We build and supply milling machines and lathes whose guides and screws need fresh oil several times a shift, with no power or air to spare for it.
We need a hand-lever lubrication pump with its own oil tank, fixed to the machine's column.

1. Volume is 10,000 a year. It is a mid-priced product: cost matters, but it must last as long as the machine.
2. One full pull delivers 7 to 9 mL of mineral way oil, 30 to 68 cSt, against up to 15 bar in the line.
3. If the line is blocked, the pressure must stay below 30 bar however hard the operator pulls.
4. The tank holds at least 0.5 litre. The operator reads the level from the front without opening anything, and fills from above.
5. At 15 bar the pull is at most 120 N at the middle of the grip. The lever returns unaided, and the pump is ready again within 2 s in a shop at 10 °C.
6. A force of 200 N at the middle of the grip, against either end of the travel, does no damage.
7. It mounts on a flat vertical face with four M6 socket screws, 100 mm apart across and 110 mm up.
8. The line is 4 mm tube with M8x1 tube nuts. It must stay full between pulls.
9. At rest it fits within 230 mm high, 135 mm wide and 180 mm out from the column. The pulled lever may reach 300 mm out. Filled, it weighs at most 2 kg.
10. The moving parts are covered against chips and stray fingers.
11. Whatever clogs or wears is reached with ordinary hand tools, with the pump still on the machine.
12. The maker is a general components factory. Permanent tooling must pay back at this volume, and assembly is by hand at a bench.

The designer's answer:

**What one pull has to do**

1. **A lever, not a pull knob.** A dose of 8 mL at 1.5 MPa is 12 J. A grip that swings 60° at 170 mm from its pivot travels about 180 mm, so the mean pull is about 67 N before spring and friction. A knob pulling the same 22 mm piston directly would need 570 N against the 120 N allowed.
2. **A relief valve is needed.** On a blocked line, 200 N at the grip puts, before friction, at least 200 × 170 / 21.2 = 1,600 N on the piston. Less the return spring, that is about 4 MPa, above the 3 MPa limit.

**Fitting the pump inside its own tank**

3. **The cylinder stands inside the tank, open at the bottom.** Its roof ends 44 mm above the tank's underside. Hung below a tank tall enough to carry all four feet, it would raise the height from 207 to about 250 mm, over the 230 allowed.
4. **Bore 22, stroke 21.** 380 mm² × 21 mm = 8.0 mL. A 16 mm bore needs a 40 mm stroke, so a lever nose about twice as long and a cylinder 19 mm taller. A 30 mm bore needs only 11 mm, but raises the piston force from 570 to 1,060 N.
5. **One aluminium casting** forms tank, cylinder, feet and pivot lugs, so no pressure joint lies between them. It weighs about 0.65 kg; in iron the filled pump would pass 2 kg. Walls are 3 mm at the rim and thicken downwards with draft.

**A lever that stands up when idle**

6. **Nose and pivot.** A hardened nose of 5 mm radius, 21.2 mm from the pivot, pushes the piston's flat tail. The contact wanders at most 3.2 mm from the piston's axis, inside the 12 mm tail.
7. **Bent rod.** The block rests 12° above horizontal. A straight rod would put the grip's end about 250 mm from the column. A 68° bend stands the grip nearly upright, 160 mm out.
8. **Stops.** At rest the block leans on a raised piece of the tank's collar, about 11 mm from the pivot. There 200 N at the grip becomes 3 kN at the pin, or 1.5 kN a lug. Over about 56 mm² beside the hole that is 27 MPa mean. At full stroke the piston's crown meets the end of the bore, 7 mm before the spring goes solid.

**Oil in, oil out, none back**

9. **One well and one cross drilling.** Oil passes the strainer, a 7 mm gallery in the floor and a well beside the cylinder. The inlet valve sits at the well's bottom, under the oil, and the relief valve at its top. A single 5 mm drilling from the outlet port crosses the bore 0.2 mm below its end, so air leaves first, and runs on into the well.
10. **Screw-in brass valves.** Seats cut in the casting would lie up to 37.5 mm down a hole, and a bad one would scrap the tank. Separate bodies are tried on the bench. All three use a 4.5 mm ball on a 3.2 mm seat with 1 mm lift.
11. **Relief setting.** The spring gives 2.8 N/mm × 5.4 mm = 15 N. Over 8.0 mm² it opens at 1.87 MPa, clear of the working 1.5.
12. **Return spring.** It gives 45 N at rest. A full vacuum pulls 0.1 MPa × 380 mm² = 38 N on the piston.
13. **Piston.** A 2.5 mm O-ring in a 2.1 mm gap is squeezed 16%. An acetal guide ring takes the nose's side thrust and keeps the skirt off the bore.

**Seeing, filling and covering**

14. **Window.** A clear trough joins two 5 mm holes in the front wall, so there is no long opening to cast. The holes are 77 mm apart; at 67 mm the upper one would end at 105 mm, about 5 mm below a half-litre fill. Its frame seats on the wall and fixes the O-ring's squeeze at 22%.
15. **Lid and cap.** The lid lifts off the whole tank opening, which lets the inlet and relief valves go in from above. The vented cap carries a gasket whose air hole is offset from the vent.
16. **Dome.** A 1 mm steel cover encloses nose and piston. It is never a stop.

**How each piece is made, and what that asks**

- Tank and lid: die-cast A380, painted. Draft on all walls; bore, ports and sealing faces cut afterwards.
- Dome: DC01, drawn, then slotted from the side and chromed. Inside radii of three thicknesses.
- Lever block: C45 square bar, milled only at the nose, then drilled and hardened at the nose.
- Rod: C45, threaded, drilled, bent, then hardened and tempered.
- Piston: C45, turned, tail hardened and ground. Pivot pin: 16MnCr5, cold-formed, case-hardened and ground.
- Valve and relief bodies, ball stops: turned from C360 brass bar.
- Cap (PP), frame (ABS) and pane (copolyester): injection-moulded. Grip: compression-moulded phenolic.
- Gaskets and label: die-cut. Springs: coiled.

**Bought**

Elbow, tube nut and sleeve, strainer, drain plug, balls, O-rings, guide ring, sealing rings, E-clips, spring pins and screws.

**Order of assembly**

1. Fit the drain plug. Build the three valves aside.
2. From above, screw in the inlet valve, relief valve and strainer.
3. From the side, screw in the outlet valve and elbow; add sleeve and nut.
4. From below, insert return spring and piston, then the lever block, pivot pin and clips.
5. Hook the dome's slot over the block, swing it onto the collar and fit its screw.
6. Fit label, pane with O-ring, and frame; then gasket, lid and cap.
7. Pin the rod into the block and screw on the grip.

**Check against the brief**

- Dose: met, 8.0 mL swept.
- 15 bar delivery: met; relief opens at 18.7 bar.
- Blocked line below 30 bar: to be tested; estimated 23 bar with the relief wide open.
- Tank: met, about 0.6 L to the rim (56 cm² × 127 mm, less 0.09 L of cylinder and ribs).
- Level from the front: met. It reads between 33 and 115 mm above the underside, and a half-litre fill stands near 110 mm. Its lower end is low enough: the strainer's top, at 31 mm, is then still under oil. The resting rod stands in front of the window, so the operator looks from slightly to one side.
- Filling from above: met, through a 38 mm mouth.
- Pull: to be tested. 634 N × 21.2 mm = 13.4 N·m, or 79 N without friction; estimated 93 N with it, 103 N at worst.
- Unaided return and 2 s refill: to be tested; refill is estimated at 1 s at 10 °C.
- 200 N at either stop: to be tested; the local peak in the lugs is estimated at 75 MPa.
- Mounting: met, 7 mm holes on 100 x 110.
- Line: connection met, M8x1 elbow for 4 mm tube. Staying full between pulls depends on how tightly the outlet ball seats: to be tested.
- Size: met, 207 x 120 x 160 mm at rest, 257 mm reach when pulled.
- Mass: met, 1.7 kg filled.
- Covering: missed at the slot. Nose and piston are enclosed, but about 12 mm of slot stays open under the resting lever, and about 15 mm above the pulled one, which admits chips, or a fingertip that the moving lever can crush. Both gaps must be closed through the whole swing before release. A rigid shield on the lever, outside the dome, can't do it: the part that covers the upper gap at full pull would run into the dome as the lever rises. A folding rubber boot between dome and lever block has to be worked out, and its life tried. The model still has both gaps.
- Service: met. All is reached in place: strainer, relief and inlet valves through the top, the outlet valve behind the elbow, the piston from below. The drain plug is in the back wall, out of reach, but the floor gallery lies behind the strainer; with strainer and both upper valves out, it is open at both ends and can be flushed from above.
- Cost and tooling: not costed. Life: to be tested. Assembly by hand: met, with a small bench press for the ball stops.

One trade-off remains. The spring's pocket in the piston leaves dead volume, so a dry pump primes only against an estimated 0.7 bar; above that the tube nut must be slackened to bleed air.

design.py (build123d, millimetres) builds the pieces and their assembly, and ends with product, the parts list, where each made piece names the folder of its shop programs. Its other words: bodies: what moves as one, the first standing still; joins: how the copies of a body hold; joints: a tree, each at 0 in the pose drawn; holds_by: the pair that keeps a setting, or hand, or load; flexible: thin and springy; stops: copies that meet at the end of a range; followers: pushed along until they touch; springs: their two ends; order: each copy with the way it comes from, and how far; show: about six seconds of the product at work; stands: false if it is held, hung or bolted down; mounted: what a wall, door or bench holds; comes_out: pulls right out; yearly: how many are made in a year; spec: the ratings, loads, sizes and flows of such a product; turn: leaves its place by turning; fills: oil, gas, sand, potting or vacuum in a vessel, not drawn. Part 1 of 2:

FILE: design.py
"""Hand-lever lubrication pump: 0.5 L tank, 8 mL a stroke, 15 bar.

Pieces are drawn as the pump hangs on the machine: Z up the cylinder, Y to the front, the outlet at -X."""
from math import asin, atan2, degrees, hypot, radians, sqrt, tan

from build123d import *


# Tank
TANK_W, TANK_D, TANK_H = 81, 85, 131
TANK_R, TANK_EDGE_R = 3, 2.5
SIDE_DRAFT, CORE_DRAFT, DRAFT = 0.6, 0.6, 2
BACK, FRONT = -TANK_D / 2, TANK_D / 2
PARTING = BACK + TANK_R
MOUTH_W, MOUTH_D, CORNER_BOSS, FLOOR = 75, 79, 4.7, 4
FOOT_SPAN, FOOT_PITCH, FOOT_Z, FOOT_W, FOOT_T = 100, 110, 9, 17, 7
FOOT_HOLE, FOOT_CBORE, FOOT_CBORE_DEPTH = 7, 11.5, 3  # for ISO 4762 M6
FEET = [(x, FOOT_Z + z) for x in (-FOOT_SPAN / 2, FOOT_SPAN / 2) for z in (0, FOOT_PITCH)]
LEDGE_H = 2.4
COLLAR_D, COLLAR_BORE, COLLAR_H = 59.8, 52, 10
CYLINDER_D, CYLINDER_MOUTH = 31, -8
BORE, BORE_END, LEAD_IN_D, LEAD_IN_L = 22, 38.2, 23.2, 2  # 22 H8; the outlet leaves at its very top, so that air is purged
SPRING_ROOM, ROOF = 13.2, 39.7
LUG_R, LUG_T, LUG_DRAFT = 9, 6.5, 1
STOP_FROM, STOP_W = 25, 22

# Oil ways: strainer, gallery along the floor, well beside the cylinder, and one cross drilling from the well to the outlet
PORT, FINE = 10, 1  # M10x1, ISO 261; takes a DIN 158 taper stud
OUTLET_Z, OUTLET_X = 35.5, -40
OUTLET_DEPTH, TAP_SHORT, OIL_WAY, CROSS_L = 26.5, 1.5, 5, 56
PORT_BOSS, SHELF_W, SHELF_H, SHELF_T = 15, 28.5, 33, 3
WELL_X, WELL_Z, WELL_BOSS, WELL_CLEAR, WELL_DEPTH = 20, 51, 17.5, 22, 37.5
RELIEF_PORT, RELIEF_TAP = 12, 12.5  # M12x1, which lets the inlet valve through
GALLERY_Z, GALLERY_L, GALLERY_RIB = 7.5, 42, 13.5
PLUG, PLUG_L, PLUG_KEY, PLUG_TAP = 8, 8, 4, 9.5  # DIN 906 M8x1
PLUG_IN, PLUG_RECESS, PLUG_SUNK = 6, 9, 3.5  # the recess keeps the plug clear of the machine
STRAINER_Y, STRAINER_Z, STRAINER_BOSS, STRAINER_TAP, STRAINER_DRILL = -22, 17, 15, 5.7, 8.5
STRAINER_PORT, STRAINER_STEM, STRAINER_D, STRAINER_H, STRAINER_HEX, STRAINER_HEAD = 8, 4, 16, 9, 10, 5  # M8x1

# Ball valves; inlet, outlet and relief have the same seat, ball and ball stop
BALL, BALL_ROOM, BALL_LIFT, SEAT, SEAT_T = 4.5, 5.8, 1, 3.2, 1.5
BALL_STOP_Z, BALL_STOP_BORE, BALL_STOP_D, BALL_STOP_W, BALL_STOP_H, BALL_STOP_PIN = 13, 6.3, 6.34, 3, 2.5, 2.8
VALVE_L, VALVE_NOSE, DRIVER_SLOT, DRIVER_DEPTH = 17.5, 3.5, 1.5, 2
RELIEF_L, RELIEF_NOSE, RELIEF_STEM, RELIEF_HEX, UNDERCUT = 22, 3, 14, 17, 2
VALVE_RING, RELIEF_RING = (8.9, 5.2, 1), (16, 12.2, 1.5)  # DIN 7603: outside, inside, thickness
INLET_SPRING = {"wire": 0.3, "outer": 3.9, "active_coils": 14, "free_length": 9.4}  # opens at 0.16 bar
OUTLET_SPRING = {"wire": 0.3, "outer": 3.9, "active_coils": 14, "free_length": 11.5}  # opens at 0.5 bar
RELIEF_SPRING = {"wire": 0.6, "outer": 4.5, "active_coils": 8, "free_length": 13.8}  # opens at 18.7 bar

# Bought elbow, nut and sleeve for 4 mm tube: M8x1 with 60 degree cones
PASSAGE, TUBE_HOLE = 3, 4.2
NUT_THREAD, NUT_HEX, NUT_HEAD, NUT_L, NUT_NECK = 8, 10, 4, 16.5, 3
JOINT_TAP, JOINT_DRILL, JOINT_CONE, JOINT_STOP = 9.5, 10.2, 11.8, 12.8  # depths; full thread for two turns of swaging
CONE_ANGLE, CONE_MOUTH = 30, 5.4
SLEEVE_D, SLEEVE_END, SLEEVE_BORE, SLEEVE_L = 6, 4.7, 4.1, 4.5
ELBOW_L, ELBOW_W, ELBOW_T, ELBOW_R, ELBOW_EDGE = 20.5, 14, 14, 5, 0.3
ELBOW_REACH, ELBOW_STEM, ELBOW_NECK_D, ELBOW_NECK = 14.5, 14, 11.5, 5
ELBOW_THREAD, ELBOW_IN, ELBOW_STEM_DRILL, ELBOW_JOINT_DRILL = 8, 6, 22.6, 14.3  # DIN 158 M10x1 taper, wedged in the port

# Piston
PISTON_D, PISTON_L, SKIRT_D, TAIL_D, TAIL_L, PISTON_POCKET = 21.96, 41, 21.7, 12, 8, 31  # 22 f7
TAIL_R, CROWN_D, CROWN_H, CROWN_LEAD = 1, 17, 3, 1
ORING_BORE, ORING_CORD, GROOVE_D, GROOVE_W, GROOVE_Z = 17, 2.5, 17.8, 3.3, 23.7  # metric O-ring
GUIDE_BORE, GUIDE_W, GUIDE_PLAY, GUIDE_Z = 19, 4, 0.2, 18  # the ring keeps the dry skirt off the bore
RETURN_SPRING = {"wire": 1.5, "outer": 12.5, "active_coils": 15, "free_length": 71}  # 45 to 99 N

# Lever
PIVOT_Y, PIVOT_Z = 18, -21.5
BLOCK, BLOCK_TOP, LEAN = 16, 40, 12
NOSE_R, NOSE_ARM, THROAT_ANGLE, THROAT_L, THROAT_R, HEEL = 5, 21, 18, 10, 5.5, 4
NOSE_Y = BLOCK / 2 - NOSE_R
PIVOT, PIVOT_PIN_D, PIVOT_PIN_L = 8, 7.96, 35
CLIP_GROOVE, CLIP_D, CLIP_T, CLIP_SLOT, CLIP_AT = 7, 14, 0.9, 0.95, 14.4  # DIN 6799
ROD, ROD_HOLE, ROD_IN, ROD_SOCKET, ROD_CSK = 9, 9.1, 22, 22.5, 11
ROD_RISE, ROD_R, ROD_BEND, ROD_RUN, ROD_THREAD = 32, 18, 68, 120.5, 20
ROD_PIN, ROD_PINS = 3, (23, 31)  # ISO 8752: 3.4 across when free, drawn as fitted
GRIP_L, GRIP_CONE, GRIP_TIP_D, GRIP_WAIST_D, GRIP_D = 49, 24, 15, 19.5, 21.5
GRIP_MOUTH_D, GRIP_MOUTH = 12, 1
GRIP_THREAD, GRIP_PITCH, GRIP_CORE = 10, 1.5, 44  # M10, rolled on the rod

# Dome
DOME_Z = -2.5
DOME_D, DOME_T, DOME_SIDE, DOME_H, DOME_END_D, DOME_R = 62, 1, 26.5, 42, 30, 4
SLOT_W, SLOT_FROM, SLOT_TO, SLOT_R = 18.5, 6, 36, 1.2
DOME_SCREW, DOME_SCREW_HOLE, DOME_SCREW_AT, DOME_TAP, DOME_DRILL = 3, 3.4, 4, 8, 9

# Lid and cap
LID_H, LID_EDGE_R, LID_DRAFT = 10, 1, 1.5
LID_T, LID_BOSS, LID_SCREW_INSET = 3, 6.5, 4.8
LID_SCREW, LID_HOLE, LID_CBORE, LID_SEAT, LID_TAP, LID_DRILL = 3, 3.4, 6, 5, 8, 10
NECK, NECK_PITCH, NECK_BORE, NECK_FOOT, NECK_TOP, NECK_RELIEF_D, NECK_RELIEF_W = 48, 2, 40, 11, 23, 45, 3  # M48x2
LID_GASKET_T, CAP_GASKET_T, SQUEEZED = 0.5, 1.5, 0.8
CAP_GASKET_D, BAFFLE_HOLE, BAFFLE_AT = 47, 3, 14  # wider than the crests of the cap's thread, which keep it in
CAP_RECESS_D, CAP_RECESS = 47.5, 1.7  # the gasket's room behind the thread
CAP_D, CAP_FOOT_D, CAP_SKIRT, CAP_RIM = 58, 52, 9, 3.5
CAP_RIBS, RIB_W = 28, 1.8
CAP_CROWN, CAP_T, VENT = 7, 2.5, 1.5

# Window and label
WINDOW_Z, WINDOW_RUN = 74, 80  # shows a half-litre fill, near z = 110
FRAME_W, FRAME_H, FRAME_OPENING, FRAME_WALL, FRAME_BEVEL = 30, 7, 10.6, 2, 1.3
PANE_W, PANE_H, PANE_T = 10, 5.5, 1.5
PANE_FLANGE, PANE_SPIGOT, REBATE_W, WINDOW_CORD, WINDOW_GLAND = 14.7, 9.8, 15.1, 2, 1.55  # O-ring squeezed 22%
SIGHT_HOLE, SIGHT_PITCH = 5, 77
WINDOW_SCREW, WINDOW_SCREW_X, WINDOW_SCREW_PITCH = 2.5, 22, 41.5
FRAME_HOLE, FRAME_CBORE, FRAME_SEAT = 2.9, 5.4, 4.9
WINDOW_TAP, WINDOW_DRILL, WINDOW_RIB_W, WINDOW_RIB_H, WINDOW_RIB_TOP = 6.8, 8, 5.5, 10.5, 120
LABEL_W, LABEL_H, LABEL_T, LABEL_Z = 39, 18.5, 0.2, 12.3

CHAMFER, THREAD_CHAMFER = 0.5, 0.7
TAP_DRILL = {2.5: 2.05, 3: 2.5, 8: 7, 10: 9, 12: 11}
ABOVE, BELOW = (Align.CENTER, Align.CENTER, Align.MIN), (Align.CENTER, Align.CENTER, Align.MAX)


def slope(angle):
    return tan(radians(angle))


def point(d, to=0):
    """Length of a 118 degree drill point between two diameters."""
    return (d - to) / 2 / slope(59)


def cone(d):
    """Length of a compression cone from the tube's hole out to diameter d."""
    return (d - TUBE_HOLE) / 2 / slope(CONE_ANGLE)


def nest(d):
    """How far a valve ball's centre stands off a rim of diameter d."""
    return sqrt(BALL**2 - d**2) / 2


def inside(spring):
    return spring["outer"] - 2 * spring["wire"]


# Faces and axes of the tank; each Z points out of the metal
WINDOW = Location(Plane((0, FRONT, WINDOW_Z), x_dir=(0, 0, 1), z_dir=(0, 1, 0)))
OUTLET = Location(Plane((OUTLET_X, 0, OUTLET_Z), x_dir=(0, 0, 1), z_dir=(-1, 0, 0)))
WELL = Pos(WELL_X, 0, WELL_Z)
DRAIN = Pos(WELL_X, BACK + PLUG_SUNK, GALLERY_Z) * Rot(90, 0, 0)
INTAKE = Pos(WELL_X, STRAINER_Y, STRAINER_Z)
DOME_FIXING = Pos(DOME_D / 2 - DOME_T, 0, DOME_Z - DOME_SCREW_AT) * Rot(0, 90, 0)
PIVOT_AXIS = Pos(0, PIVOT_Y, PIVOT_Z) * Rot(0, 90, 0)
LEVER = Pos(0, PIVOT_Y, PIVOT_Z) * Rot(LEAN - 90, 0, 0)
ROD_END = Pos(0, -ROD_R, ROD_RISE) * Rot(ROD_BEND, 0, 0) * Pos(0, ROD_R, ROD_RUN - ROD_THREAD)
ELBOW_JOINT = Pos(ELBOW_REACH, 0, ELBOW_STEM + ELBOW_W / 2) * Rot(0, 90, 0)
LID_SCREWS = [Pos(side * (TANK_W / 2 - (y - BACK) * slope(SIDE_DRAFT) - LID_SCREW_INSET), y)
              for side in (-1, 1) for y in (BACK + LID_SCREW_INSET, FRONT - LID_SCREW_INSET)]
WINDOW_SCREWS = GridLocations(WINDOW_SCREW_PITCH, WINDOW_SCREW_X, 3, 2).locations
SIGHT_HOLES = GridLocations(SIGHT_PITCH, 0, 2, 1).locations

# The piston rests on the lever's nose, and its stroke ends on the cylinder's roof
PISTON_Z = (LEVER * Pos(0, NOSE_Y, -NOSE_ARM)).position.Z + NOSE_R
STROKE = BORE_END - PISTON_Z - PISTON_L
SWING = LEAN + degrees(atan2(NOSE_Y, NOSE_ARM) + asin((PISTON_Z + STROKE - NOSE_R - PIVOT_Z) / hypot(NOSE_Y, NOSE_ARM)))
SPRING_Z = PISTON_Z + PISTON_L - PISTON_POCKET
RETURN_SPRING["fitted_length"] = ROOF - SPRING_Z

# Height of the seated ball in a valve, and depths of sleeve and nut in the elbow
BALL_Z = SEAT_T + nest(SEAT)
BALL_STOP_REACH = BALL_STOP_Z - BALL_Z - BALL / 2 - BALL_LIFT
for valve_spring in (INLET_SPRING, OUTLET_SPRING, RELIEF_SPRING):
    valve_spring["fitted_length"] = BALL_STOP_Z - BALL_Z - nest(inside(valve_spring))
SLEEVE_IN = JOINT_CONE - cone(SLEEVE_END)
NUT_IN = SLEEVE_IN - SLEEVE_L + cone(CONE_MOUTH) - cone(SLEEVE_END)


def turned(*outline):
    """A solid of revolution about Z from (radius, z) corners."""
    with BuildPart() as solid:
        with BuildSketch(Plane.XZ):
            with BuildLine():
                Polyline(*outline, close=True)
            make_face()
        revolve(axis=Axis.Z)
    return solid.part


def drafted(outline, height, angle, edge_r=0):
    """An outline drawn up (or down) from z = 0 with draft, its far edge rounded."""
    with BuildPart() as solid:
        extrude(outline, height, dir=(0, 0, 1))
        draft(solid.faces().filter_by(Axis.Z, reverse=True), Plane.XY, angle if height > 0 else -angle)
        if edge_r:
            fillet(solid.edges().group_by(Axis.Z)[-1 if height > 0 else 0], edge_r)
    return solid.part


def oblong(width, run=WINDOW_RUN):
    with BuildSketch() as outline:
        SlotCenterToCenter(run, width)
    return outline.sketch


def disc(d):
    with BuildSketch() as outline:
        Circle(d / 2)
    return outline.sketch


def pad(width, depth, corner_r):
    with BuildSketch() as outline:
        RectangleRounded(width, depth, corner_r)
    return outline.sketch


def drilled(d, depth, flat=False):
    """The room that a drill leaves below z = 0."""
    return turned((0, 1), (d / 2, 1), (d / 2, -depth), (0, -depth - (0 if flat else point(d))))


def tapped(d, tap_depth, drill_depth):
    return drilled(d, tap_depth, flat=True) + drilled(TAP_DRILL[d], drill_depth)


def valve_port(depth):
    """An M10x1 hole with a flat floor for a valve's sealing ring."""
    return drilled(PORT, depth - TAP_SHORT, flat=True) + drilled(TAP_DRILL[PORT], depth, flat=True)


def tube_joint():
    """The room for tube nut, sleeve and the end of a 4 mm tube."""
    seat = turned((0, 0), (SLEEVE_D / 2, 0), (SLEEVE_D / 2, cone(SLEEVE_D) - JOINT_CONE),
                  (TUBE_HOLE / 2, -JOINT_CONE), (TUBE_HOLE / 2, -JOINT_STOP), (0, -JOINT_STOP))
    return tapped(NUT_THREAD, JOINT_TAP, JOINT_DRILL) + seat


def tank_outline():
    with BuildSketch() as outline:
        Trapezoid(TANK_W, TANK_D, 90 - SIDE_DRAFT)
        fillet(outline.vertices(), TANK_R)
    return outline.sketch


def tank_mouth(boss=CORNER_BOSS):
    """The opening of tank and lid, which leaves a screw boss in each corner."""
    with BuildSketch() as mouth:
        Trapezoid(MOUTH_W, MOUTH_D - 2 * boss, 90 - SIDE_DRAFT)
        Trapezoid(MOUTH_W - 2 * boss, MOUTH_D, 90 - SIDE_DRAFT)
        fillet(mouth.vertices(), 0.47 * boss)
    return mouth.sketch


def fork():
    """Two pivot lugs, and the stop that the lever rests on: a raised piece of the collar, which ties them together."""
    with BuildPart() as lug:
        with BuildSketch(mode=Mode.PRIVATE) as root:
            Rectangle(LUG_T, 2 * (LUG_R - PIVOT_Z * slope(LUG_DRAFT)))
        add(drafted(root.sketch, PIVOT_Z - LUG_R, LUG_DRAFT))
        fillet(lug.edges().group_by(Axis.Z)[0].filter_by(Axis.X), LUG_R - 0.5)
    with BuildPart() as lugs:
        with Locations((0, COLLAR_D / 2)):
            add(drafted(pad(STOP_W, COLLAR_D - 2 * STOP_FROM, 1.5), PIVOT_Z, DRAFT))
        split(bisect_by=Plane(LEVER * Pos(0, -BLOCK / 2, 0) * Rot(90, 0, 0)))
        with Locations((0, PIVOT_Y)), GridLocations(BLOCK + LUG_T, 0, 2, 1):
            add(lug.part)
        Cone(COLLAR_D / 2 - 0.8, COLLAR_D / 2 - 0.1, LUG_R - PIVOT_Z, align=BELOW, mode=Mode.INTERSECT)
    return lugs.part


def rib_section(width, z):
    """A rib from the floor, rounded over a drilling at height z."""
    with BuildSketch() as section:
        Trapezoid(width + 2 * z * slope(1.5), z + width / 2, 88.5, align=(Align.CENTER, Align.MIN))
        fillet(section.vertices().group_by(Axis.Y)[-1], width / 2 - 0.5)
    return section.sketch


def oil_room():
    """The inside of the tank, less all that stands up from its floor."""
    spread = WINDOW_RIB_TOP * slope(CORE_DRAFT)
    with BuildSketch() as shelf:
        Circle(CYLINDER_D / 2 - 0.2)
        with Locations((OUTLET_X, BACK)):
            Rectangle(2 * SHELF_W, TANK_D)
        fillet(shelf.vertices().sort_by_distance((0, -CYLINDER_D / 2))[0], 1.5)
    with BuildPart() as room:
        with Locations((0, 0, TANK_H)):
            add(drafted(tank_mouth(), FLOOR - TANK_H, CORE_DRAFT, 0.8))
        # Cylinder, tied to the corner by a hollow shelf; the well, and the strainer's boss
        add(drafted(disc(CYLINDER_D), BORE_END + FLOOR + 1.5, DRAFT, 1.5), mode=Mode.SUBTRACT)
        add(drafted(shelf.sketch, SHELF_H, DRAFT, 1.5), mode=Mode.SUBTRACT)
        with Locations((WELL_X, 0)):
            add(drafted(disc(WELL_BOSS + 2 * WELL_Z * slope(1)), WELL_Z, 1), mode=Mode.SUBTRACT)
        with Locations((WELL_X, STRAINER_Y)):
            add(drafted(disc(STRAINER_BOSS + 2 * STRAINER_Z * slope(DRAFT)), STRAINER_Z, DRAFT), mode=Mode.SUBTRACT)
        # Ribs that carry the cross drilling and the gallery to the walls
        with BuildSketch(Plane.YZ):
            add(rib_section(PORT_BOSS, OUTLET_Z))
        extrude(amount=OUTLET_X, mode=Mode.SUBTRACT)
        with BuildSketch(Plane.XZ), Locations((WELL_X, 0)):
            add(rib_section(GALLERY_RIB, GALLERY_Z))
        extrude(amount=-BACK, mode=Mode.SUBTRACT)
        # Ribs that keep the window's screw holes blind
        with Locations((0, FRONT)), GridLocations(WINDOW_SCREW_X, 0, 2, 1):
            root = pad(WINDOW_RIB_W + 2 * spread, 2 * (WINDOW_RIB_H + spread), 2 + spread)
            add(drafted(root, WINDOW_RIB_TOP, CORE_DRAFT, 1), mode=Mode.SUBTRACT)
    return room.part


def back_pocket():
    with BuildPart() as pocket:
        with Locations(Pos(OUTLET_X + SHELF_W / 2, BACK, SHELF_H / 2) * Rot(-90, 0, 0)):
            add(drafted(pad(SHELF_W - 2 * SHELF_T, SHELF_H - 2 * FLOOR, 2.5), TANK_D / 2 + FLOOR, 1.4, 1))
    return pocket.part


def foot_holes():
    with BuildPart() as holes:
        with Locations(*[Pos(x, BACK, z) * Rot(-90, 0, 0) for x, z in FEET]):
            Cone(FOOT_HOLE / 2 + 0.15, FOOT_HOLE / 2, FOOT_T - FOOT_CBORE_DEPTH, align=ABOVE)
    return holes.part


def tank_casting():
    """The tank before its bore, ports and screw holes."""
    with BuildPart() as tank:
        extrude(tank_outline(), TANK_H)
        fillet(tank.edges().group_by(Axis.Z)[0], TANK_EDGE_R)
        # Feet, drafted both ways from the parting line
        with Locations(*[Pos(0, PARTING, FOOT_Z + z) * Rot(-90, 0, 0) for z in (0, FOOT_PITCH)]):
            add(drafted(oblong(FOOT_W, FOOT_SPAN), FOOT_T - TANK_R, DRAFT, 0.6))
            add(drafted(oblong(FOOT_W, FOOT_SPAN), -TANK_R, DRAFT))
        with Locations(*[Pos(x, BACK + FOOT_T, z) * Rot(-90, 0, 0) for x, z in FEET]):
            Cone(FOOT_CBORE / 2 - 0.3, FOOT_CBORE / 2, FOOT_CBORE_DEPTH, align=BELOW, mode=Mode.SUBTRACT)
        add(foot_holes(), mode=Mode.SUBTRACT)
        add(oil_room(), mode=Mode.SUBTRACT)
        # Ledge and collar for the dome, and the cylinder's mouth
        add(turned((COLLAR_BORE / 2, 0), (DOME_D / 2, 0), (DOME_D / 2 - 0.2, -LEDGE_H), (COLLAR_D / 2, -LEDGE_H),
                   (COLLAR_D / 2 - 0.2, 1.5 - COLLAR_H), (COLLAR_D / 2 - 1, -COLLAR_H), (COLLAR_BORE / 2 + 0.5, -COLLAR_H)))
        Cone(CYLINDER_D / 2 - 0.5, CYLINDER_D / 2, -CYLINDER_MOUTH, align=BELOW)
        # Rib for the dome's screw, and a pocket that cores the shelf from the back
        with Locations(((CYLINDER_D + COLLAR_BORE) / 4, 0)):
            add(drafted(pad(14, 7, 1), -COLLAR_H, 3))
        add(back_pocket(), mode=Mode.SUBTRACT)
        with Locations(DRAIN):
            Cone(PLUG_RECESS / 2, PLUG_RECESS / 2 + 0.2, PLUG_SUNK, align=ABOVE, mode=Mode.SUBTRACT)
        add(fork())
    return tank.part


def make_tank():
    with BuildPart() as tank:
        add(tank_casting())
        add(turned((0, CYLINDER_MOUTH), (LEAD_IN_D / 2, CYLINDER_MOUTH), (BORE / 2, CYLINDER_MOUTH + LEAD_IN_L),
                   (BORE / 2, BORE_END), (SPRING_ROOM / 2, BORE_END), (SPRING_ROOM / 2, ROOF), (0, ROOF)), mode=Mode.SUBTRACT)
        with Locations(WELL):
            add(tapped(RELIEF_PORT, RELIEF_TAP, WELL_CLEAR), mode=Mode.SUBTRACT)
            add(valve_port(WELL_DEPTH), mode=Mode.SUBTRACT)
            add(drilled(OIL_WAY, WELL_Z - GALLERY_Z), mode=Mode.SUBTRACT)
        with Locations(OUTLET):
            add(valve_port(OUTLET_DEPTH), mode=Mode.SUBTRACT)
            add(drilled(OIL_WAY, CROSS_L), mode=Mode.SUBTRACT)
        with Locations(INTAKE):
            add(tapped(STRAINER_PORT, STRAINER_TAP, STRAINER_DRILL), mode=Mode.SUBTRACT)
        with Locations(DRAIN):
            add(tapped(PLUG, PLUG_TAP, GALLERY_L), mode=Mode.SUBTRACT)
        with Locations(PIVOT_AXIS):
            Cylinder(PIVOT / 2, PIVOT_PIN_L, mode=Mode.SUBTRACT)
        with Locations(DOME_FIXING):
            add(tapped(DOME_SCREW, DOME_TAP, DOME_DRILL), mode=Mode.SUBTRACT)
        with Locations((0, 0, TANK_H)), Locations(*LID_SCREWS):
            add(tapped(LID_SCREW, LID_TAP, LID_DRILL), mode=Mode.SUBTRACT)
        with Locations(WINDOW), Locations(*WINDOW_SCREWS):
            add(tapped(WINDOW_SCREW, WINDOW_TAP, WINDOW_DRILL), mode=Mode.SUBTRACT)
        with Locations(WINDOW), Locations(*SIGHT_HOLES):
            Hole(SIGHT_HOLE / 2, WINDOW_RIB_H)
        with Locations(*[Pos(x, BACK, z) * Rot(90, 0, 0) for x, z in FEET]):
            Hole(FOOT_HOLE / 2, FOOT_T)
    return tank.part


def make_lid():
    with BuildPart() as lid:
        add(drafted(tank_outline(), LID_H, LID_DRAFT, LID_EDGE_R))
        add(drafted(tank_mouth(LID_BOSS), LID_H - LID_T, 4, 1), mode=Mode.SUBTRACT)
        with Locations((0, 0, LID_SEAT)), Locations(*LID_SCREWS):
            Cone(LID_CBORE / 2, LID_CBORE / 2 + 0.4, LID_H - LID_SEAT, align=ABOVE, mode=Mode.SUBTRACT)
            Cone(LID_HOLE / 2 + 0.25, LID_HOLE / 2, LID_SEAT, align=BELOW, mode=Mode.SUBTRACT)
        add(turned((0, LID_H), (NECK / 2 + 1.7, LID_H), (NECK / 2 + 0.7, NECK_FOOT), (NECK_RELIEF_D / 2, NECK_FOOT),
                   (NECK_RELIEF_D / 2, NECK_FOOT + NECK_RELIEF_W), (NECK / 2, NECK_FOOT + NECK_RELIEF_W),
                   (NECK / 2, NECK_TOP - 1), (NECK / 2 - 1, NECK_TOP), (0, NECK_TOP)))
        Cone(NECK_BORE / 2, NECK_BORE / 2 - 1, NECK_TOP, align=ABOVE, mode=Mode.SUBTRACT)
    return lid.part


def make_lid_gasket():
    with BuildSketch() as opening:
        add(tank_mouth())
        offset(amount=-1.2)
    with BuildPart() as gasket:
        with BuildSketch():
            add(tank_outline())
            add(opening.sketch, mode=Mode.SUBTRACT)
            with Locations(*LID_SCREWS):
                Circle(LID_HOLE / 2, mode=Mode.SUBTRACT)
        extrude(amount=LID_GASKET_T)
    return gasket.part


def make_cap():
    foot, rim, seat = CAP_FOOT_D / 2, CAP_D / 2, NECK_BORE / 2
    with BuildPart() as rib:
        with Locations((0, 0, RIB_W / 2 - 0.3)):
            Cylinder(RIB_W / 2, CAP_SKIRT, align=BELOW)
        fillet(rib.edges().group_by(Axis.Z)[-1], RIB_W / 2 - 0.2)
    with BuildPart() as cap:
        with BuildSketch(Plane.XZ) as section:
            with BuildLine():
                skirt = Polyline((seat - 0.3, CAP_T + 0.3), (seat, 0), (CAP_RECESS_D / 2, 0), (CAP_RECESS_D / 2, -CAP_RECESS),
                                 (NECK / 2, -CAP_RECESS), (NECK / 2, -CAP_SKIRT), (foot, -CAP_SKIRT), (rim, 0), (rim - 0.1, CAP_RIM))
                TangentArc((0, CAP_CROWN), skirt @ 1, tangent=(1, 0))
                Line((0, CAP_CROWN), (0, CAP_CROWN - CAP_T))
                TangentArc((0, CAP_CROWN - CAP_T), skirt @ 0, tangent=(1, 0))
            make_face()
            fillet(section.vertices().sort_by_distance(skirt @ 1)[0], 1)
        revolve(axis=Axis.Z)
        flare = degrees(atan2(rim - foot, CAP_SKIRT))
        with PolarLocations(rim - 0.15, CAP_RIBS, start_angle=180 / CAP_RIBS):
            add(rib.part, rotation=(0, flare, 180))
        Hole(VENT / 2)
    return cap.part


def make_ring(outer, inner, height):
    with BuildPart() as ring:
        with BuildSketch():
            Circle(outer / 2)
            Circle(inner / 2, mode=Mode.SUBTRACT)
        extrude(amount=height)
    return ring.part


def make_cap_gasket():
    """A disc that is also the vent's baffle: its air hole lies aside from the cap's."""
    with BuildPart() as gasket:
        Cylinder(CAP_GASKET_D / 2, CAP_GASKET_T, align=ABOVE)
        with Locations((BAFFLE_AT, 0)):
            Hole(BAFFLE_HOLE / 2)
    return gasket.part


def make_window_frame():
    with BuildSketch() as coring:
        add(oblong(FRAME_W - 2 * FRAME_WALL))
        add(oblong(REBATE_W + 2 * FRAME_WALL), mode=Mode.SUBTRACT)
        with GridLocations(WINDOW_SCREW_PITCH, 0, 3, 1):
            Rectangle(FRAME_CBORE + 2.4, FRAME_W, mode=Mode.SUBTRACT)
    with BuildPart() as frame:
        add(drafted(oblong(FRAME_W), FRAME_H, 1, 0.8))
        add(drafted(oblong(FRAME_OPENING), FRAME_H, 1), mode=Mode.SUBTRACT)
        chamfer(frame.faces().sort_by(Axis.Z)[-1].inner_wires()[0].edges(), FRAME_BEVEL)
        # Rebate for pane and O-ring, and coring between two walls of full depth
        add(drafted(oblong(REBATE_W), WINDOW_GLAND + PANE_T, 1), mode=Mode.SUBTRACT)
        for pocket in coring.faces():
            add(drafted(pocket, FRAME_H - FRAME_WALL, 1), mode=Mode.SUBTRACT)
        with Locations((0, 0, FRAME_SEAT)), Locations(*WINDOW_SCREWS):
            Cylinder(FRAME_CBORE / 2, FRAME_H, align=ABOVE, mode=Mode.SUBTRACT)
            Cone(FRAME_HOLE / 2 + 0.05, FRAME_HOLE / 2, FRAME_SEAT, align=BELOW, mode=Mode.SUBTRACT)
    return frame.part


def make_window_pane():
    """A trough whose rim is the spigot for the O-ring, under a flange. The tank's wall is z = 0."""
    with BuildPart() as pane:
        with Locations((0, 0, WINDOW_GLAND)):
            add(drafted(oblong(PANE_FLANGE), PANE_T, DRAFT))
            add(drafted(oblong(PANE_W), PANE_H - WINDOW_GLAND, DRAFT, PANE_T + 0.8))
            add(drafted(oblong(PANE_SPIGOT), 0.15 - WINDOW_GLAND, DRAFT))
        add(drafted(oblong(PANE_W - 2 * PANE_T), PANE_H - PANE_T, DRAFT, 0.8), mode=Mode.SUBTRACT)
    return pane.part


def make_label():
    with BuildPart() as label:
        with BuildSketch():
            RectangleRounded(LABEL_H, LABEL_W, 1.5)
            with Locations((WINDOW_Z - LABEL_Z, 0)):
                SlotCenterToCenter(WINDOW_RUN, FRAME_W + 0.2, mode=Mode.SUBTRACT)
        extrude(amount=LABEL_T)
    return label.part


def dome_form(inset):
    """The dome's outside, or with inset = DOME_T its inside. The rim lies on z = 0."""
    side, end = DOME_D / 2, DOME_END_D / 2
    bend = degrees(atan2(side - end, DOME_H - DOME_SIDE))
    with BuildPart() as form:
        with BuildSketch(Plane.XZ) as section:
            Polygon((0, 0), (0, inset - DOME_H), (end - inset * slope(45 - bend / 2), inset - DOME_H),
                    (side - inset, inset * slope(bend / 2) - DOME_SIDE), (side - inset, 0), align=None)
            fillet([v for v in section.vertices() if v.X > 1 and v.Y < -1], DOME_R - inset)
        revolve(axis=Axis.Z)
    return form.part


def make_dome():
    with BuildPart() as dome:
        add(dome_form(0))
        add(dome_form(DOME_T), mode=Mode.SUBTRACT)
        with BuildSketch(Plane.XZ):
            with Locations((0, -(SLOT_FROM + SLOT_TO) / 2)):
                RectangleRounded(SLOT_W, SLOT_TO - SLOT_FROM, SLOT_R)
        extrude(amount=-DOME_D, mode=Mode.SUBTRACT)
        with Locations(Pos(0, 0, -DOME_Z) * DOME_FIXING):
            Hole(DOME_SCREW_HOLE / 2, 2 * DOME_T)
    return dome.part


def block_outline():
    """The lever block from the side; the throat behind its nose clears the piston's tail."""
    half = BLOCK / 2
    with BuildSketch() as outline:
        with BuildLine():
            nose = CenterArc((NOSE_Y, -NOSE_ARM), NOSE_R, 0, -180 - THROAT_ANGLE)
            throat = PolarLine(nose @ 1, THROAT_L, 90 - THROAT_ANGLE)
            Polyline(throat @ 1, (-half, -HEEL), (-half, BLOCK_TOP), (half, BLOCK_TOP), nose @ 0)
        make_face()
        fillet(outline.vertices().sort_by_distance(throat @ 1)[0], THROAT_R)
    return outline.sketch


def make_lever_block():
    with BuildPart() as block:
        with BuildSketch(Plane.YZ):
            add(block_outline())
            Circle(PIVOT / 2, mode=Mode.SUBTRACT)
            with Locations(*[(0, z) for z in ROD_PINS]):
                Circle(ROD_PIN / 2, mode=Mode.SUBTRACT)
        extrude(amount=BLOCK / 2, both=True)
        with Locations((0, 0, BLOCK_TOP)):
            add(drilled(ROD_HOLE, ROD_SOCKET), mode=Mode.SUBTRACT)
            Cone(0, ROD_CSK / 2, ROD_CSK / 2, align=BELOW, mode=Mode.SUBTRACT)
    return block.part


def make_lever_rod():
    with BuildPart() as rod:
        with BuildLine(Plane.YZ):
            Line((0, 0), (0, ROD_RISE))
            bend = CenterArc((-ROD_R, ROD_RISE), ROD_R, 0, ROD_BEND)
            Line(bend @ 1, bend @ 1 + (bend % 1) * (ROD_RUN - ROD_THREAD))
        with BuildSketch():
            Circle(ROD / 2)
        sweep()
        with Locations(ROD_END):
            Cylinder(GRIP_THREAD / 2, ROD_THREAD, align=ABOVE)
        ends = rod.faces().filter_by(GeomType.PLANE).sort_by(Axis.Z)
        chamfer(ends[0].edges() + ends[-1].edges(), CHAMFER)
        with BuildSketch(Plane.YZ):
            with Locations(*[(0, z - BLOCK_TOP + ROD_IN) for z in ROD_PINS]):
                Circle(ROD_PIN / 2)
        extrude(amount=ROD, both=True, mode=Mode.SUBTRACT)
    return rod.part


def make_grip():
    step = GRIP_D / 2 - (GRIP_L - GRIP_CONE) * slope(1)
    with BuildPart() as grip:
        add(turned((0, 0), (GRIP_TIP_D / 2, 0), (GRIP_WAIST_D / 2, GRIP_CONE), (step, GRIP_CONE + 0.3), (GRIP_D / 2, GRIP_L), (0, GRIP_L)))
        ends = grip.edges().group_by(Axis.Z)
        fillet(ends[0] + ends[-1], 1)
        Cone(GRIP_MOUTH_D / 2, GRIP_MOUTH_D / 2 - 0.2, GRIP_MOUTH, align=ABOVE, mode=Mode.SUBTRACT)
        with Locations((0, 0, GRIP_MOUTH)):
            add(turned((0, 0), (GRIP_THREAD / 2, 0), (GRIP_THREAD / 2, ROD_THREAD), (3.8, ROD_THREAD), (3.3, GRIP_CORE), (0, GRIP_CORE)),
                mode=Mode.SUBTRACT)
    return grip.part


def make_piston():
    r, skirt, tail, top = PISTON_D / 2, SKIRT_D / 2, TAIL_D / 2, PISTON_L - CROWN_H
    with BuildPart() as piston:
        add(turned((0, 0), (tail - CHAMFER, 0), (tail, CHAMFER), (tail, TAIL_L), (skirt - CHAMFER, TAIL_L), (skirt, TAIL_L + CHAMFER),
                   (skirt, GROOVE_Z), (r, GROOVE_Z), (r, top - CROWN_LEAD), (r - CHAMFER, top), (CROWN_D / 2, top),
                   (CROWN_D / 2, PISTON_L), (0, PISTON_L)))
        fillet(piston.edges().filter_by(GeomType.CIRCLE).sort_by_distance((0, 0, TAIL_L))[0], TAIL_R)
        with Locations((0, 0, GROOVE_Z)):
            add(make_ring(BORE + 1, GROOVE_D, GROOVE_W), mode=Mode.SUBTRACT)
        with Locations((0, 0, GUIDE_Z)):
            add(make_ring(BORE + 1, GUIDE_BORE, GUIDE_W + GUIDE_PLAY), mode=Mode.SUBTRACT)
        with Locations((0, 0, PISTON_L)):
            Hole(SPRING_ROOM / 2, PISTON_POCKET)
    return piston.part


def make_pivot_pin():
    with BuildPart() as pin:
        Cylinder(PIVOT_PIN_D / 2, PIVOT_PIN_L)
        chamfer(pin.edges().filter_by(GeomType.CIRCLE), CHAMFER)
        with Locations((0, 0, CLIP_AT), (0, 0, -CLIP_AT - CLIP_SLOT)):
            add(make_ring(PIVOT + 1, CLIP_GROOVE, CLIP_SLOT), mode=Mode.SUBTRACT)
    return pin.part


def stem(d, nose, length, undercut=0):
    """A threaded stem from its tip at z = 0, with a plain nose before the thread and an undercut behind it."""
    root = d / 2 - THREAD_CHAMFER
    with BuildPart() as solid:
        Cylinder(root, length, align=ABOVE)
        add(turned((0, nose), (root, nose), (d / 2, nose + THREAD_CHAMFER), (d / 2, length - undercut), (0, length - undercut)))
    return solid.part


def taper_thread(d, length):
    """A 1:16 taper thread below z = 0, of diameter d midway."""
    with BuildPart() as solid:
        Cone(d / 2 - length / 64, d / 2 + length / 64, length, align=BELOW)
        chamfer(solid.edges().filter_by(GeomType.CIRCLE), 0.6 * FINE)
    return solid.part


def hex_chamfer(flats, z=0):
    """Diameter and z at both ends of the cone that takes the points off a hexagon under z."""
    return (flats - 0.4, z), (flats + 2.6, z - 0.9)


def hexagon(flats, height):
    """A length of hexagon bar from z = 0, its corners chamfered at both ends."""
    edge = [(d / 2, -z) for d, z in hex_chamfer(flats)]
    with BuildPart() as head:
        with BuildSketch():
            RegularPolygon(flats / 2, 6, major_radius=False)
        extrude(amount=height)
        add(turned((0, 0), *edge, *[(r, height - z) for r, z in edge[::-1]], (0, height)), mode=Mode.INTERSECT)
    return head.part


def valve_room(length):
    """The inside of a valve, from its seat at z = 0 along the flow."""
    return turned((0, 0), (SEAT / 2, 0), (SEAT / 2, SEAT_T), (BALL_ROOM / 2, SEAT_T + point(BALL_ROOM, SEAT)),
                  (BALL_ROOM / 2, BALL_STOP_Z), (BALL_STOP_BORE / 2, BALL_STOP_Z), (BALL_STOP_BORE / 2, length - CHAMFER),
                  (BALL_STOP_BORE / 2 + 0.15, length), (0, length))


def make_valve_body():
    with BuildPart() as body:
        add(stem(PORT, VALVE_NOSE, VALVE_L))
        chamfer(body.edges().group_by(Axis.Z)[-1], CHAMFER)
        add(valve_room(VALVE_L), mode=Mode.SUBTRACT)
        with Locations((0, 0, VALVE_L)):
            Box(PORT, DRIVER_SLOT, DRIVER_DEPTH, align=BELOW, mode=Mode.SUBTRACT)
    return body.part


def make_relief_body():
    with BuildPart() as body:
        add(stem(RELIEF_PORT, RELIEF_NOSE, RELIEF_STEM, UNDERCUT))
        with Locations((0, 0, RELIEF_STEM)):
            add(hexagon(RELIEF_HEX, RELIEF_L - RELIEF_STEM))
        add(valve_room(RELIEF_L), mode=Mode.SUBTRACT)
    return body.part


def make_ball_stop():
    """A bridge that the oil passes on both sides; its pin centres the spring and ends the ball's lift."""
    with BuildPart() as stop:
        with BuildSketch():
            Circle(BALL_STOP_D / 2)
            Rectangle(2 * BALL_STOP_D, BALL_STOP_W, mode=Mode.INTERSECT)
        extrude(amount=BALL_STOP_H)
        Cylinder(BALL_STOP_PIN / 2, BALL_STOP_REACH, align=BELOW)
        chamfer(stop.edges().group_by(Axis.Z)[0], CHAMFER)
    return stop.part


def make_spring(spring):
    return make_ring(spring["outer"], inside(spring), spring["fitted_length"])


# Bought parts
def make_elbow():
    with BuildPart() as elbow:
        with Locations((ELBOW_REACH, 0, ELBOW_STEM)):
            Box(ELBOW_L, ELBOW_T, ELBOW_W, align=(Align.MAX, Align.CENTER, Align.MIN))
        fillet(elbow.edges().filter_by(Axis.Y).group_by(Axis.Z)[-1].sort_by(Axis.X)[0], ELBOW_R)
        chamfer(elbow.faces().filter_by(Axis.Y).edges(), ELBOW_EDGE)
        with Locations((0, 0, ELBOW_STEM)):
            Cylinder(ELBOW_NECK_D / 2, ELBOW_NECK, align=BELOW)
        chamfer(elbow.edges().group_by(Axis.Z)[0], THREAD_CHAMFER)
        Cylinder(PORT / 2 - THREAD_CHAMFER, ELBOW_STEM, align=ABOVE)
        with Locations((0, 0, ELBOW_THREAD)):
            add(taper_thread(PORT, ELBOW_THREAD))
        with Locations(Rot(180, 0, 0)):
            add(drilled(PASSAGE, ELBOW_STEM_DRILL), mode=Mode.SUBTRACT)
        with Locations(ELBOW_JOINT):
            add(tube_joint(), mode=Mode.SUBTRACT)
            add(drilled(PASSAGE, ELBOW_JOINT_DRILL), mode=Mode.SUBTRACT)
    return elbow.part


def make_tube_nut():
    with BuildPart() as nut:
        add(stem(NUT_THREAD, 0, NUT_L - NUT_HEAD, NUT_NECK))
        with Locations((0, 0, NUT_L - NUT_HEAD)):
            add(hexagon(NUT_HEX, NUT_HEAD))
        Hole(TUBE_HOLE / 2)
        Cone(CONE_MOUTH / 2, TUBE_HOLE / 2, cone(CONE_MOUTH), align=ABOVE, mode=Mode.SUBTRACT)
    return nut.part


def make_sleeve():
    taper = cone(SLEEVE_D) - cone(SLEEVE_END)
    return turned((SLEEVE_BORE / 2, 0), (SLEEVE_END / 2, 0), (SLEEVE_D / 2, taper), (SLEEVE_D / 2, SLEEVE_L - taper),
                  (SLEEVE_END / 2, SLEEVE_L), (SLEEVE_BORE / 2, SLEEVE_L))


def make_strainer():
    with BuildPart() as strainer:
        with Locations((0, 0, -STRAINER_STEM)):
            add(stem(STRAINER_PORT, 0, STRAINER_STEM))
        Cylinder(STRAINER_D / 2, STRAINER_H, align=ABOVE)
        with Locations((0, 0, STRAINER_H)):
            add(hexagon(STRAINER_HEX, STRAINER_HEAD))
        with Locations((0, 0, STRAINER_H / 2)):
            Cylinder(STRAINER_D / 2 - 0.8, STRAINER_H - 2, mode=Mode.SUBTRACT)
            Cylinder(OIL_WAY / 2, STRAINER_H, align=BELOW, mode=Mode.SUBTRACT)
            with PolarLocations(STRAINER_D / 2, 6), Locations(Rot(0, 90, 0)):
                Hole(3, 2)
    return strainer.part


def make_drain_plug():
    with BuildPart() as plug:
        add(taper_thread(PLUG, PLUG_L))
        with BuildSketch():
            RegularPolygon(PLUG_KEY / 2, 6, major_radius=False)
        extrude(amount=-PLUG_KEY, mode=Mode.SUBTRACT)
    return plug.part


def make_guide_ring():
    with BuildPart() as ring:
        add(make_ring(PISTON_D, GUIDE_BORE, GUIDE_W))
        with Locations((BORE / 2, 0)):
            Box(BORE / 2, 1, GUIDE_W, align=ABOVE, mode=Mode.SUBTRACT)
    return ring.part


def make_window_o_ring():
    path = oblong(PANE_SPIGOT + WINDOW_CORD).wire()
    with BuildPart() as ring:
        with BuildSketch(Plane(path @ 0, z_dir=path % 0)):
            Circle(WINDOW_CORD / 2)
        sweep(path=path)
    return ring.part


def make_pan_screw(d, length, head, height):
    with BuildPart() as screw:
        Cylinder(head / 2, height, align=ABOVE)
        fillet(screw.edges().group_by(Axis.Z)[-1], height / 2)
        Cylinder(d / 2, length, align=BELOW)
        with BuildSketch(Plane.XY.offset(height)):
            Rectangle(0.55 * head, 0.13 * head)
            Rectangle(0.13 * head, 0.55 * head)
        extrude(amount=-0.6 * height, mode=Mode.SUBTRACT)
    return screw.part


def make_socket_screw(d, length, head, key):
    with BuildPart() as screw:
        Cylinder(head / 2, d, align=ABOVE)
        chamfer(screw.edges().group_by(Axis.Z)[-1], d / 10)
        Cylinder(d / 2, length, align=BELOW)
        with BuildSketch(Plane.XY.offset(d)):
            RegularPolygon(key / 2, 6, major_radius=False)
        extrude(amount=-0.55 * d, mode=Mode.SUBTRACT)
    return screw.part


def make_spring_pin():
    with BuildPart() as pin:
        Cylinder(ROD_PIN / 2, BLOCK)
        chamfer(pin.edges().filter_by(GeomType.CIRCLE), 0.3)
        Hole(ROD_PIN / 2 - 0.6)
        with Locations((0, -ROD_PIN / 2, 0)):
            Box(0.36, ROD_PIN, BLOCK, mode=Mode.SUBTRACT)
    return pin.part


def make_e_clip():
    with BuildPart() as clip:
        add(make_ring(CLIP_D, CLIP_GROOVE, CLIP_T))
        with Locations((-CLIP_D / 2, 0, 0)):
            Box(CLIP_D, 5.84, 4 * CLIP_T, mode=Mode.SUBTRACT)
    return clip.part


def make_o_ring():
    with BuildPart() as ring:
        Torus((ORING_BORE + ORING_CORD) / 2, ORING_CORD / 2)
    return ring.part


def make_ball():
    with BuildPart() as ball:
        Sphere(BALL / 2)
    return ball.part

# Places in the assembly
PUMP = Pos(0, 0, TANK_D / 2) * Location(Plane.YZ)
AT_LID = PUMP * Pos(0, 0, TANK_H + LID_GASKET_T * SQUEEZED)
AT_CAP = AT_LID * Pos(0, 0, NECK_TOP + CAP_GASKET_T * SQUEEZED)
AT_WINDOW, AT_LEVER, AT_PIVOT = PUMP * WINDOW, PUMP * LEVER, PUMP * PIVOT_AXIS
AT_PISTON = PUMP * Pos(0, 0, PISTON_Z)
AT_ROD = AT_LEVER * Pos(0, 0, BLOCK_TOP - ROD_IN)
AT_GRIP = AT_ROD * ROD_END * Pos(0, 0, -GRIP_MOUTH)
AT_INLET = PUMP * WELL * Pos(0, 0, VALVE_RING[2] - WELL_DEPTH)
AT_OUTLET = PUMP * OUTLET * Pos(0, 0, VALVE_RING[2] - OUTLET_DEPTH)
AT_RELIEF = PUMP * WELL * Pos(0, 0, RELIEF_RING[2] - RELIEF_STEM)
VALVES = {"inlet": (AT_INLET, INLET_SPRING), "outlet": (AT_OUTLET, OUTLET_SPRING), "relief": (AT_RELIEF, RELIEF_SPRING)}
SPRING_SEAT = Pos(0, 0, BALL_STOP_Z) * Rot(180, 0, 0)
AT_ELBOW = PUMP * OUTLET * Pos(0, 0, -ELBOW_IN)
AT_JOINT = AT_ELBOW * ELBOW_JOINT

if __name__ == "__main__":
    ball, ball_stop, valve_body, valve_ring = make_ball(), make_ball_stop(), make_valve_body(), make_ring(*VALVE_RING)
    e_clip, spring_pin = make_e_clip(), make_spring_pin()
    lid_screw, window_screw = make_socket_screw(LID_SCREW, 12, 5.5, 2.5), make_pan_screw(WINDOW_SCREW, 10, 5, 2.1)
    assembly = Compound(children=[
        PUMP * make_tank(),  # Tank-1
        PUMP * Pos(0, 0, TANK_H) * make_lid_gasket(),  # Lid gasket-1
        AT_LID * make_lid(),  # Lid-1
        *[AT_LID * Pos(0, 0, LID_SEAT) * place * lid_screw for place in LID_SCREWS],  # Lid screw
        AT_CAP * Pos(0, 0, -CAP_GASKET_T) * make_cap_gasket(),  # Cap gasket-1
        AT_CAP * make_cap(),  # Filler cap-1
        AT_WINDOW * Pos(0, 0, WINDOW_GLAND / 2) * make_window_o_ring(),  # Window O-ring-1
        AT_WINDOW * make_window_pane(),  # Window pane-1
        AT_WINDOW * make_window_frame(),  # Window frame-1
        *[AT_WINDOW * Pos(0, 0, FRAME_SEAT) * place * window_screw for place in WINDOW_SCREWS],  # Window screw
        AT_WINDOW * Pos(LABEL_Z - WINDOW_Z, 0, 0) * make_label(),  # Label-1
        PUMP * Pos(0, 0, DOME_Z) * make_dome(),  # Dome-1
        PUMP * DOME_FIXING * Pos(0, 0, DOME_T) * make_pan_screw(DOME_SCREW, 8, 5.6, 2.4),  # Dome screw-1
        AT_PISTON * make_piston(),  # Piston-1
        AT_PISTON * Pos(0, 0, GROOVE_Z + GROOVE_W / 2) * make_o_ring(),  # O-ring-1
        AT_PISTON * Pos(0, 0, GUIDE_Z) * make_guide_ring(),  # Guide ring-1
        PUMP * Pos(0, 0, SPRING_Z) * make_spring(RETURN_SPRING),  # Return spring-1
        AT_PIVOT * make_pivot_pin(),  # Pivot pin-1
        *[AT_PIVOT * Pos(0, 0, z) * e_clip for z in (CLIP_AT, -CLIP_AT - CLIP_T)],  # E-clip
        AT_LEVER * make_lever_block(),  # Lever block-1
        AT_ROD * make_lever_rod(),  # Lever rod-1
        *[AT_LEVER * Pos(0, 0, z) * Rot(0, 90, 0) * spring_pin for z in ROD_PINS],  # Spring pin
        AT_GRIP * make_grip(),  # Grip-1
        *[place * Pos(0, 0, -VALVE_RING[2]) * valve_ring for place in (AT_INLET, AT_OUTLET)],  # Valve sealing ring
        *[place * valve_body for place in (AT_INLET, AT_OUTLET)],  # Valve body
        PUMP * WELL * make_ring(*RELIEF_RING),  # Sealing ring-1
        AT_RELIEF * make_relief_body(),  # Relief body-1
        *[place * Pos(0, 0, BALL_Z) * ball for place, _ in VALVES.values()],  # Valve ball
        AT_INLET * SPRING_SEAT * make_spring(INLET_SPRING),  # Inlet spring-1
        AT_OUTLET * SPRING_SEAT * make_spring(OUTLET_SPRING),  # Outlet spring-1
        AT_RELIEF * SPRING_SEAT * make_spring(RELIEF_SPRING),  # Relief spring-1
        *[place * Pos(0, 0, BALL_STOP_Z) * ball_stop for place, _ in VALVES.values()],  # Ball stop
        PUMP * INTAKE * make_strainer(),  # Strainer-1
        PUMP * DRAIN * Pos(0, 0, PLUG_L - PLUG_IN) * make_drain_plug(),  # Drain plug-1
        AT_ELBOW * make_elbow(),  # Elbow-1
        AT_JOINT * Pos(0, 0, -SLEEVE_IN) * make_sleeve(),  # Sleeve-1
        AT_JOINT * Pos(0, 0, -NUT_IN) * make_tube_nut(),  # Tube nut-1
    ])


def on(place, z=0):
    """The point at z on the axis of a place."""
    return list((place * Pos(0, 0, z)).position)


def way(place):
    return list(place.z_axis.direction)


def thread(male, d, pitch, start, end, place=Location()):
    return {"male": male, "d": d, "pitch": pitch, "from": on(place, start), "to": on(place, end)}


def made(folder, material, finish, *threads):
    return {"folder": folder, "material": material, "finish": finish, **({"threads": list(threads)} if threads else {})}


def bought(name, material, finish, grams, *threads):
    return {"bought": name, "material": material, "finish": finish, "grams": grams, **({"threads": list(threads)} if threads else {})}


def put(side, travel, *names):
    return {"put": list(names), "from": side, "travel": travel}


def copies(name, count):
    return [f"{name}-{n + 1}" for n in range(count)]


def cartridge(n, name, body):
    """A valve is built and tried aside; one blow on the ball coins its seat before the spring goes in."""
    parts = f"Valve ball-{n}", f"{name.title()} spring-1", f"Ball stop-{n}"
    return {"group": name, "steps": [{"put": [body]}, *[put(way(VALVES[name][0]), 25, part) for part in parts]]}


TAPER = {"taper": "1:16"}
CARTRIDGES = [(1, "inlet", "Valve body-1"), (2, "outlet", "Valve body-2"), (3, "relief", "Relief body-1")]
CHAMBER, PEAK_BAR = on(PUMP, BORE_END - 10), 23  # the relief valve is wide open at this pressure
TOP, BOTTOM, FACE, REAR, RIGHT, LEFT = [1, 0, 0], [-1, 0, 0], [0, 0, 1], [0, 0, -1], [0, -1, 0], [0, 1, 0]

product = {
    "name": "Hand-lever lubrication pump",
    "yearly": 10000,
    "pieces": {
        "Tank": made("tank", "aluminium A380", "silver paint",
                     thread(False, PORT, FINE, 0, TAP_SHORT - OUTLET_DEPTH, OUTLET),
                     thread(False, PORT, FINE, -WELL_CLEAR, TAP_SHORT - WELL_DEPTH, WELL), thread(False, RELIEF_PORT, FINE, 0, -RELIEF_TAP, WELL),
                     thread(False, STRAINER_PORT, FINE, 0, -STRAINER_TAP, INTAKE), thread(False, PLUG, FINE, 0, -PLUG_TAP, DRAIN)),
        "Lid": made("lid", "aluminium A380", "silver paint", thread(True, NECK, NECK_PITCH, NECK_TOP, NECK_FOOT + NECK_RELIEF_W)),
        "Lid gasket": made("lid_gasket", "rubber NBR", "black rubber"),
        "Filler cap": made("filler_cap", "PP", "#c9cacd plastic", thread(False, NECK, NECK_PITCH, -CAP_SKIRT, -CAP_RECESS)),
        "Cap gasket": made("cap_gasket", "rubber NBR", "black rubber"),
        "Window frame": made("window_frame", "ABS", "black plastic"),
        "Window pane": made("window_pane", "copolyester", "clear"),
        "Label": made("label", "PET", "black plastic"),
        "Dome": made("dome", "steel DC01", "chrome"),
        "Piston": made("piston", "steel C45", "blackened steel"),
        "Return spring": made("return_spring", "spring steel", "steel"),
        "Pivot pin": made("pivot_pin", "case-hardening steel 16MnCr5", "blackened steel"),
        "Lever block": made("lever_block", "steel C45", "zinc steel"),
        "Lever rod": made("lever_rod", "steel C45", "zinc steel", thread(True, GRIP_THREAD, GRIP_PITCH, ROD_THREAD, 0, ROD_END)),
        "Grip": made("grip", "bakelite", "black plastic", thread(False, GRIP_THREAD, GRIP_PITCH, GRIP_MOUTH, GRIP_MOUTH + ROD_THREAD)),
        "Valve body": made("valve_body", "brass C360", "brass", thread(True, PORT, FINE, VALVE_NOSE, VALVE_L)),
        "Relief body": made("relief_body", "brass C360", "brass", thread(True, RELIEF_PORT, FINE, RELIEF_NOSE, RELIEF_STEM - UNDERCUT)),
        "Ball stop": made("ball_stop", "brass C360", "brass"),
        "Inlet spring": made("inlet_spring", "spring steel", "steel"),
        "Outlet spring": made("outlet_spring", "spring steel", "steel"),
        "Relief spring": made("relief_spring", "spring steel", "steel"),
        "Elbow": bought("lubrication elbow, M10x1 taper stud DIN 158, M8x1 port for 4 mm tube", "brass", "brass", 36,
                        thread(True, PORT, FINE, 0, ELBOW_THREAD) | TAPER, thread(False, NUT_THREAD, FINE, 0, -JOINT_TAP, ELBOW_JOINT)),
        "Tube nut": bought("lubrication tube nut M8x1, for 4 mm tube", "brass", "brass", 5,
                           thread(True, NUT_THREAD, FINE, 0, NUT_L - NUT_HEAD - NUT_NECK)),
        "Sleeve": bought("double-cone compression sleeve for 4 mm tube", "brass, annealed", "brass", 0.5),
        "Lid screw": {"bought": "ISO4762 M3x12"},
        "Window screw": {"bought": "ISO7045 M2.5x10", "finish": "zinc steel"},
        "Dome screw": {"bought": "ISO7045 M3x8", "finish": "zinc steel"},
        "E-clip": {"bought": "DIN6799 7"},
        "O-ring": {"bought": "ORING 17x2.5", "material": "rubber NBR"},
        "Window O-ring": bought("O-ring 60 x 2, NBR 60 Shore A, laid oblong", "rubber NBR", "black rubber", 0.8),
        "Guide ring": bought("split piston guide ring 22 x 19 x 4", "acetal (POM)", "black plastic", 0.5) | {"flexible": True},
        "Valve ball": {"bought": "BALL 4.5"},
        "Spring pin": {"bought": "slotted spring pin ISO 8752 3 x 16, heavy duty, 6.32 kN", "material": "spring steel",
                       "finish": "blackened steel", "grams": 0.5, "flexible": True},
        "Sealing ring": bought("flat sealing ring DIN 7603 12 x 16 x 1.5, copper, for M12", "copper", "copper", 1.1),
        "Valve sealing ring": bought("flat sealing ring DIN 7603 5 x 9 x 1, vulcanised fibre", "vulcanised fibre", "#9a3b28 plastic", 0.05),
        "Strainer": bought("screw-in suction strainer M8x1, 100 mesh", "brass", "brass", 9, thread(True, STRAINER_PORT, FINE, -STRAINER_STEM, 0)),
        "Drain plug": bought("taper screw plug DIN906 M8x1, steel, hexagon socket 4", "mild steel S235", "blackened steel", 2.5,
                             thread(True, PLUG, FINE, 0, -PLUG_L) | TAPER),
    },
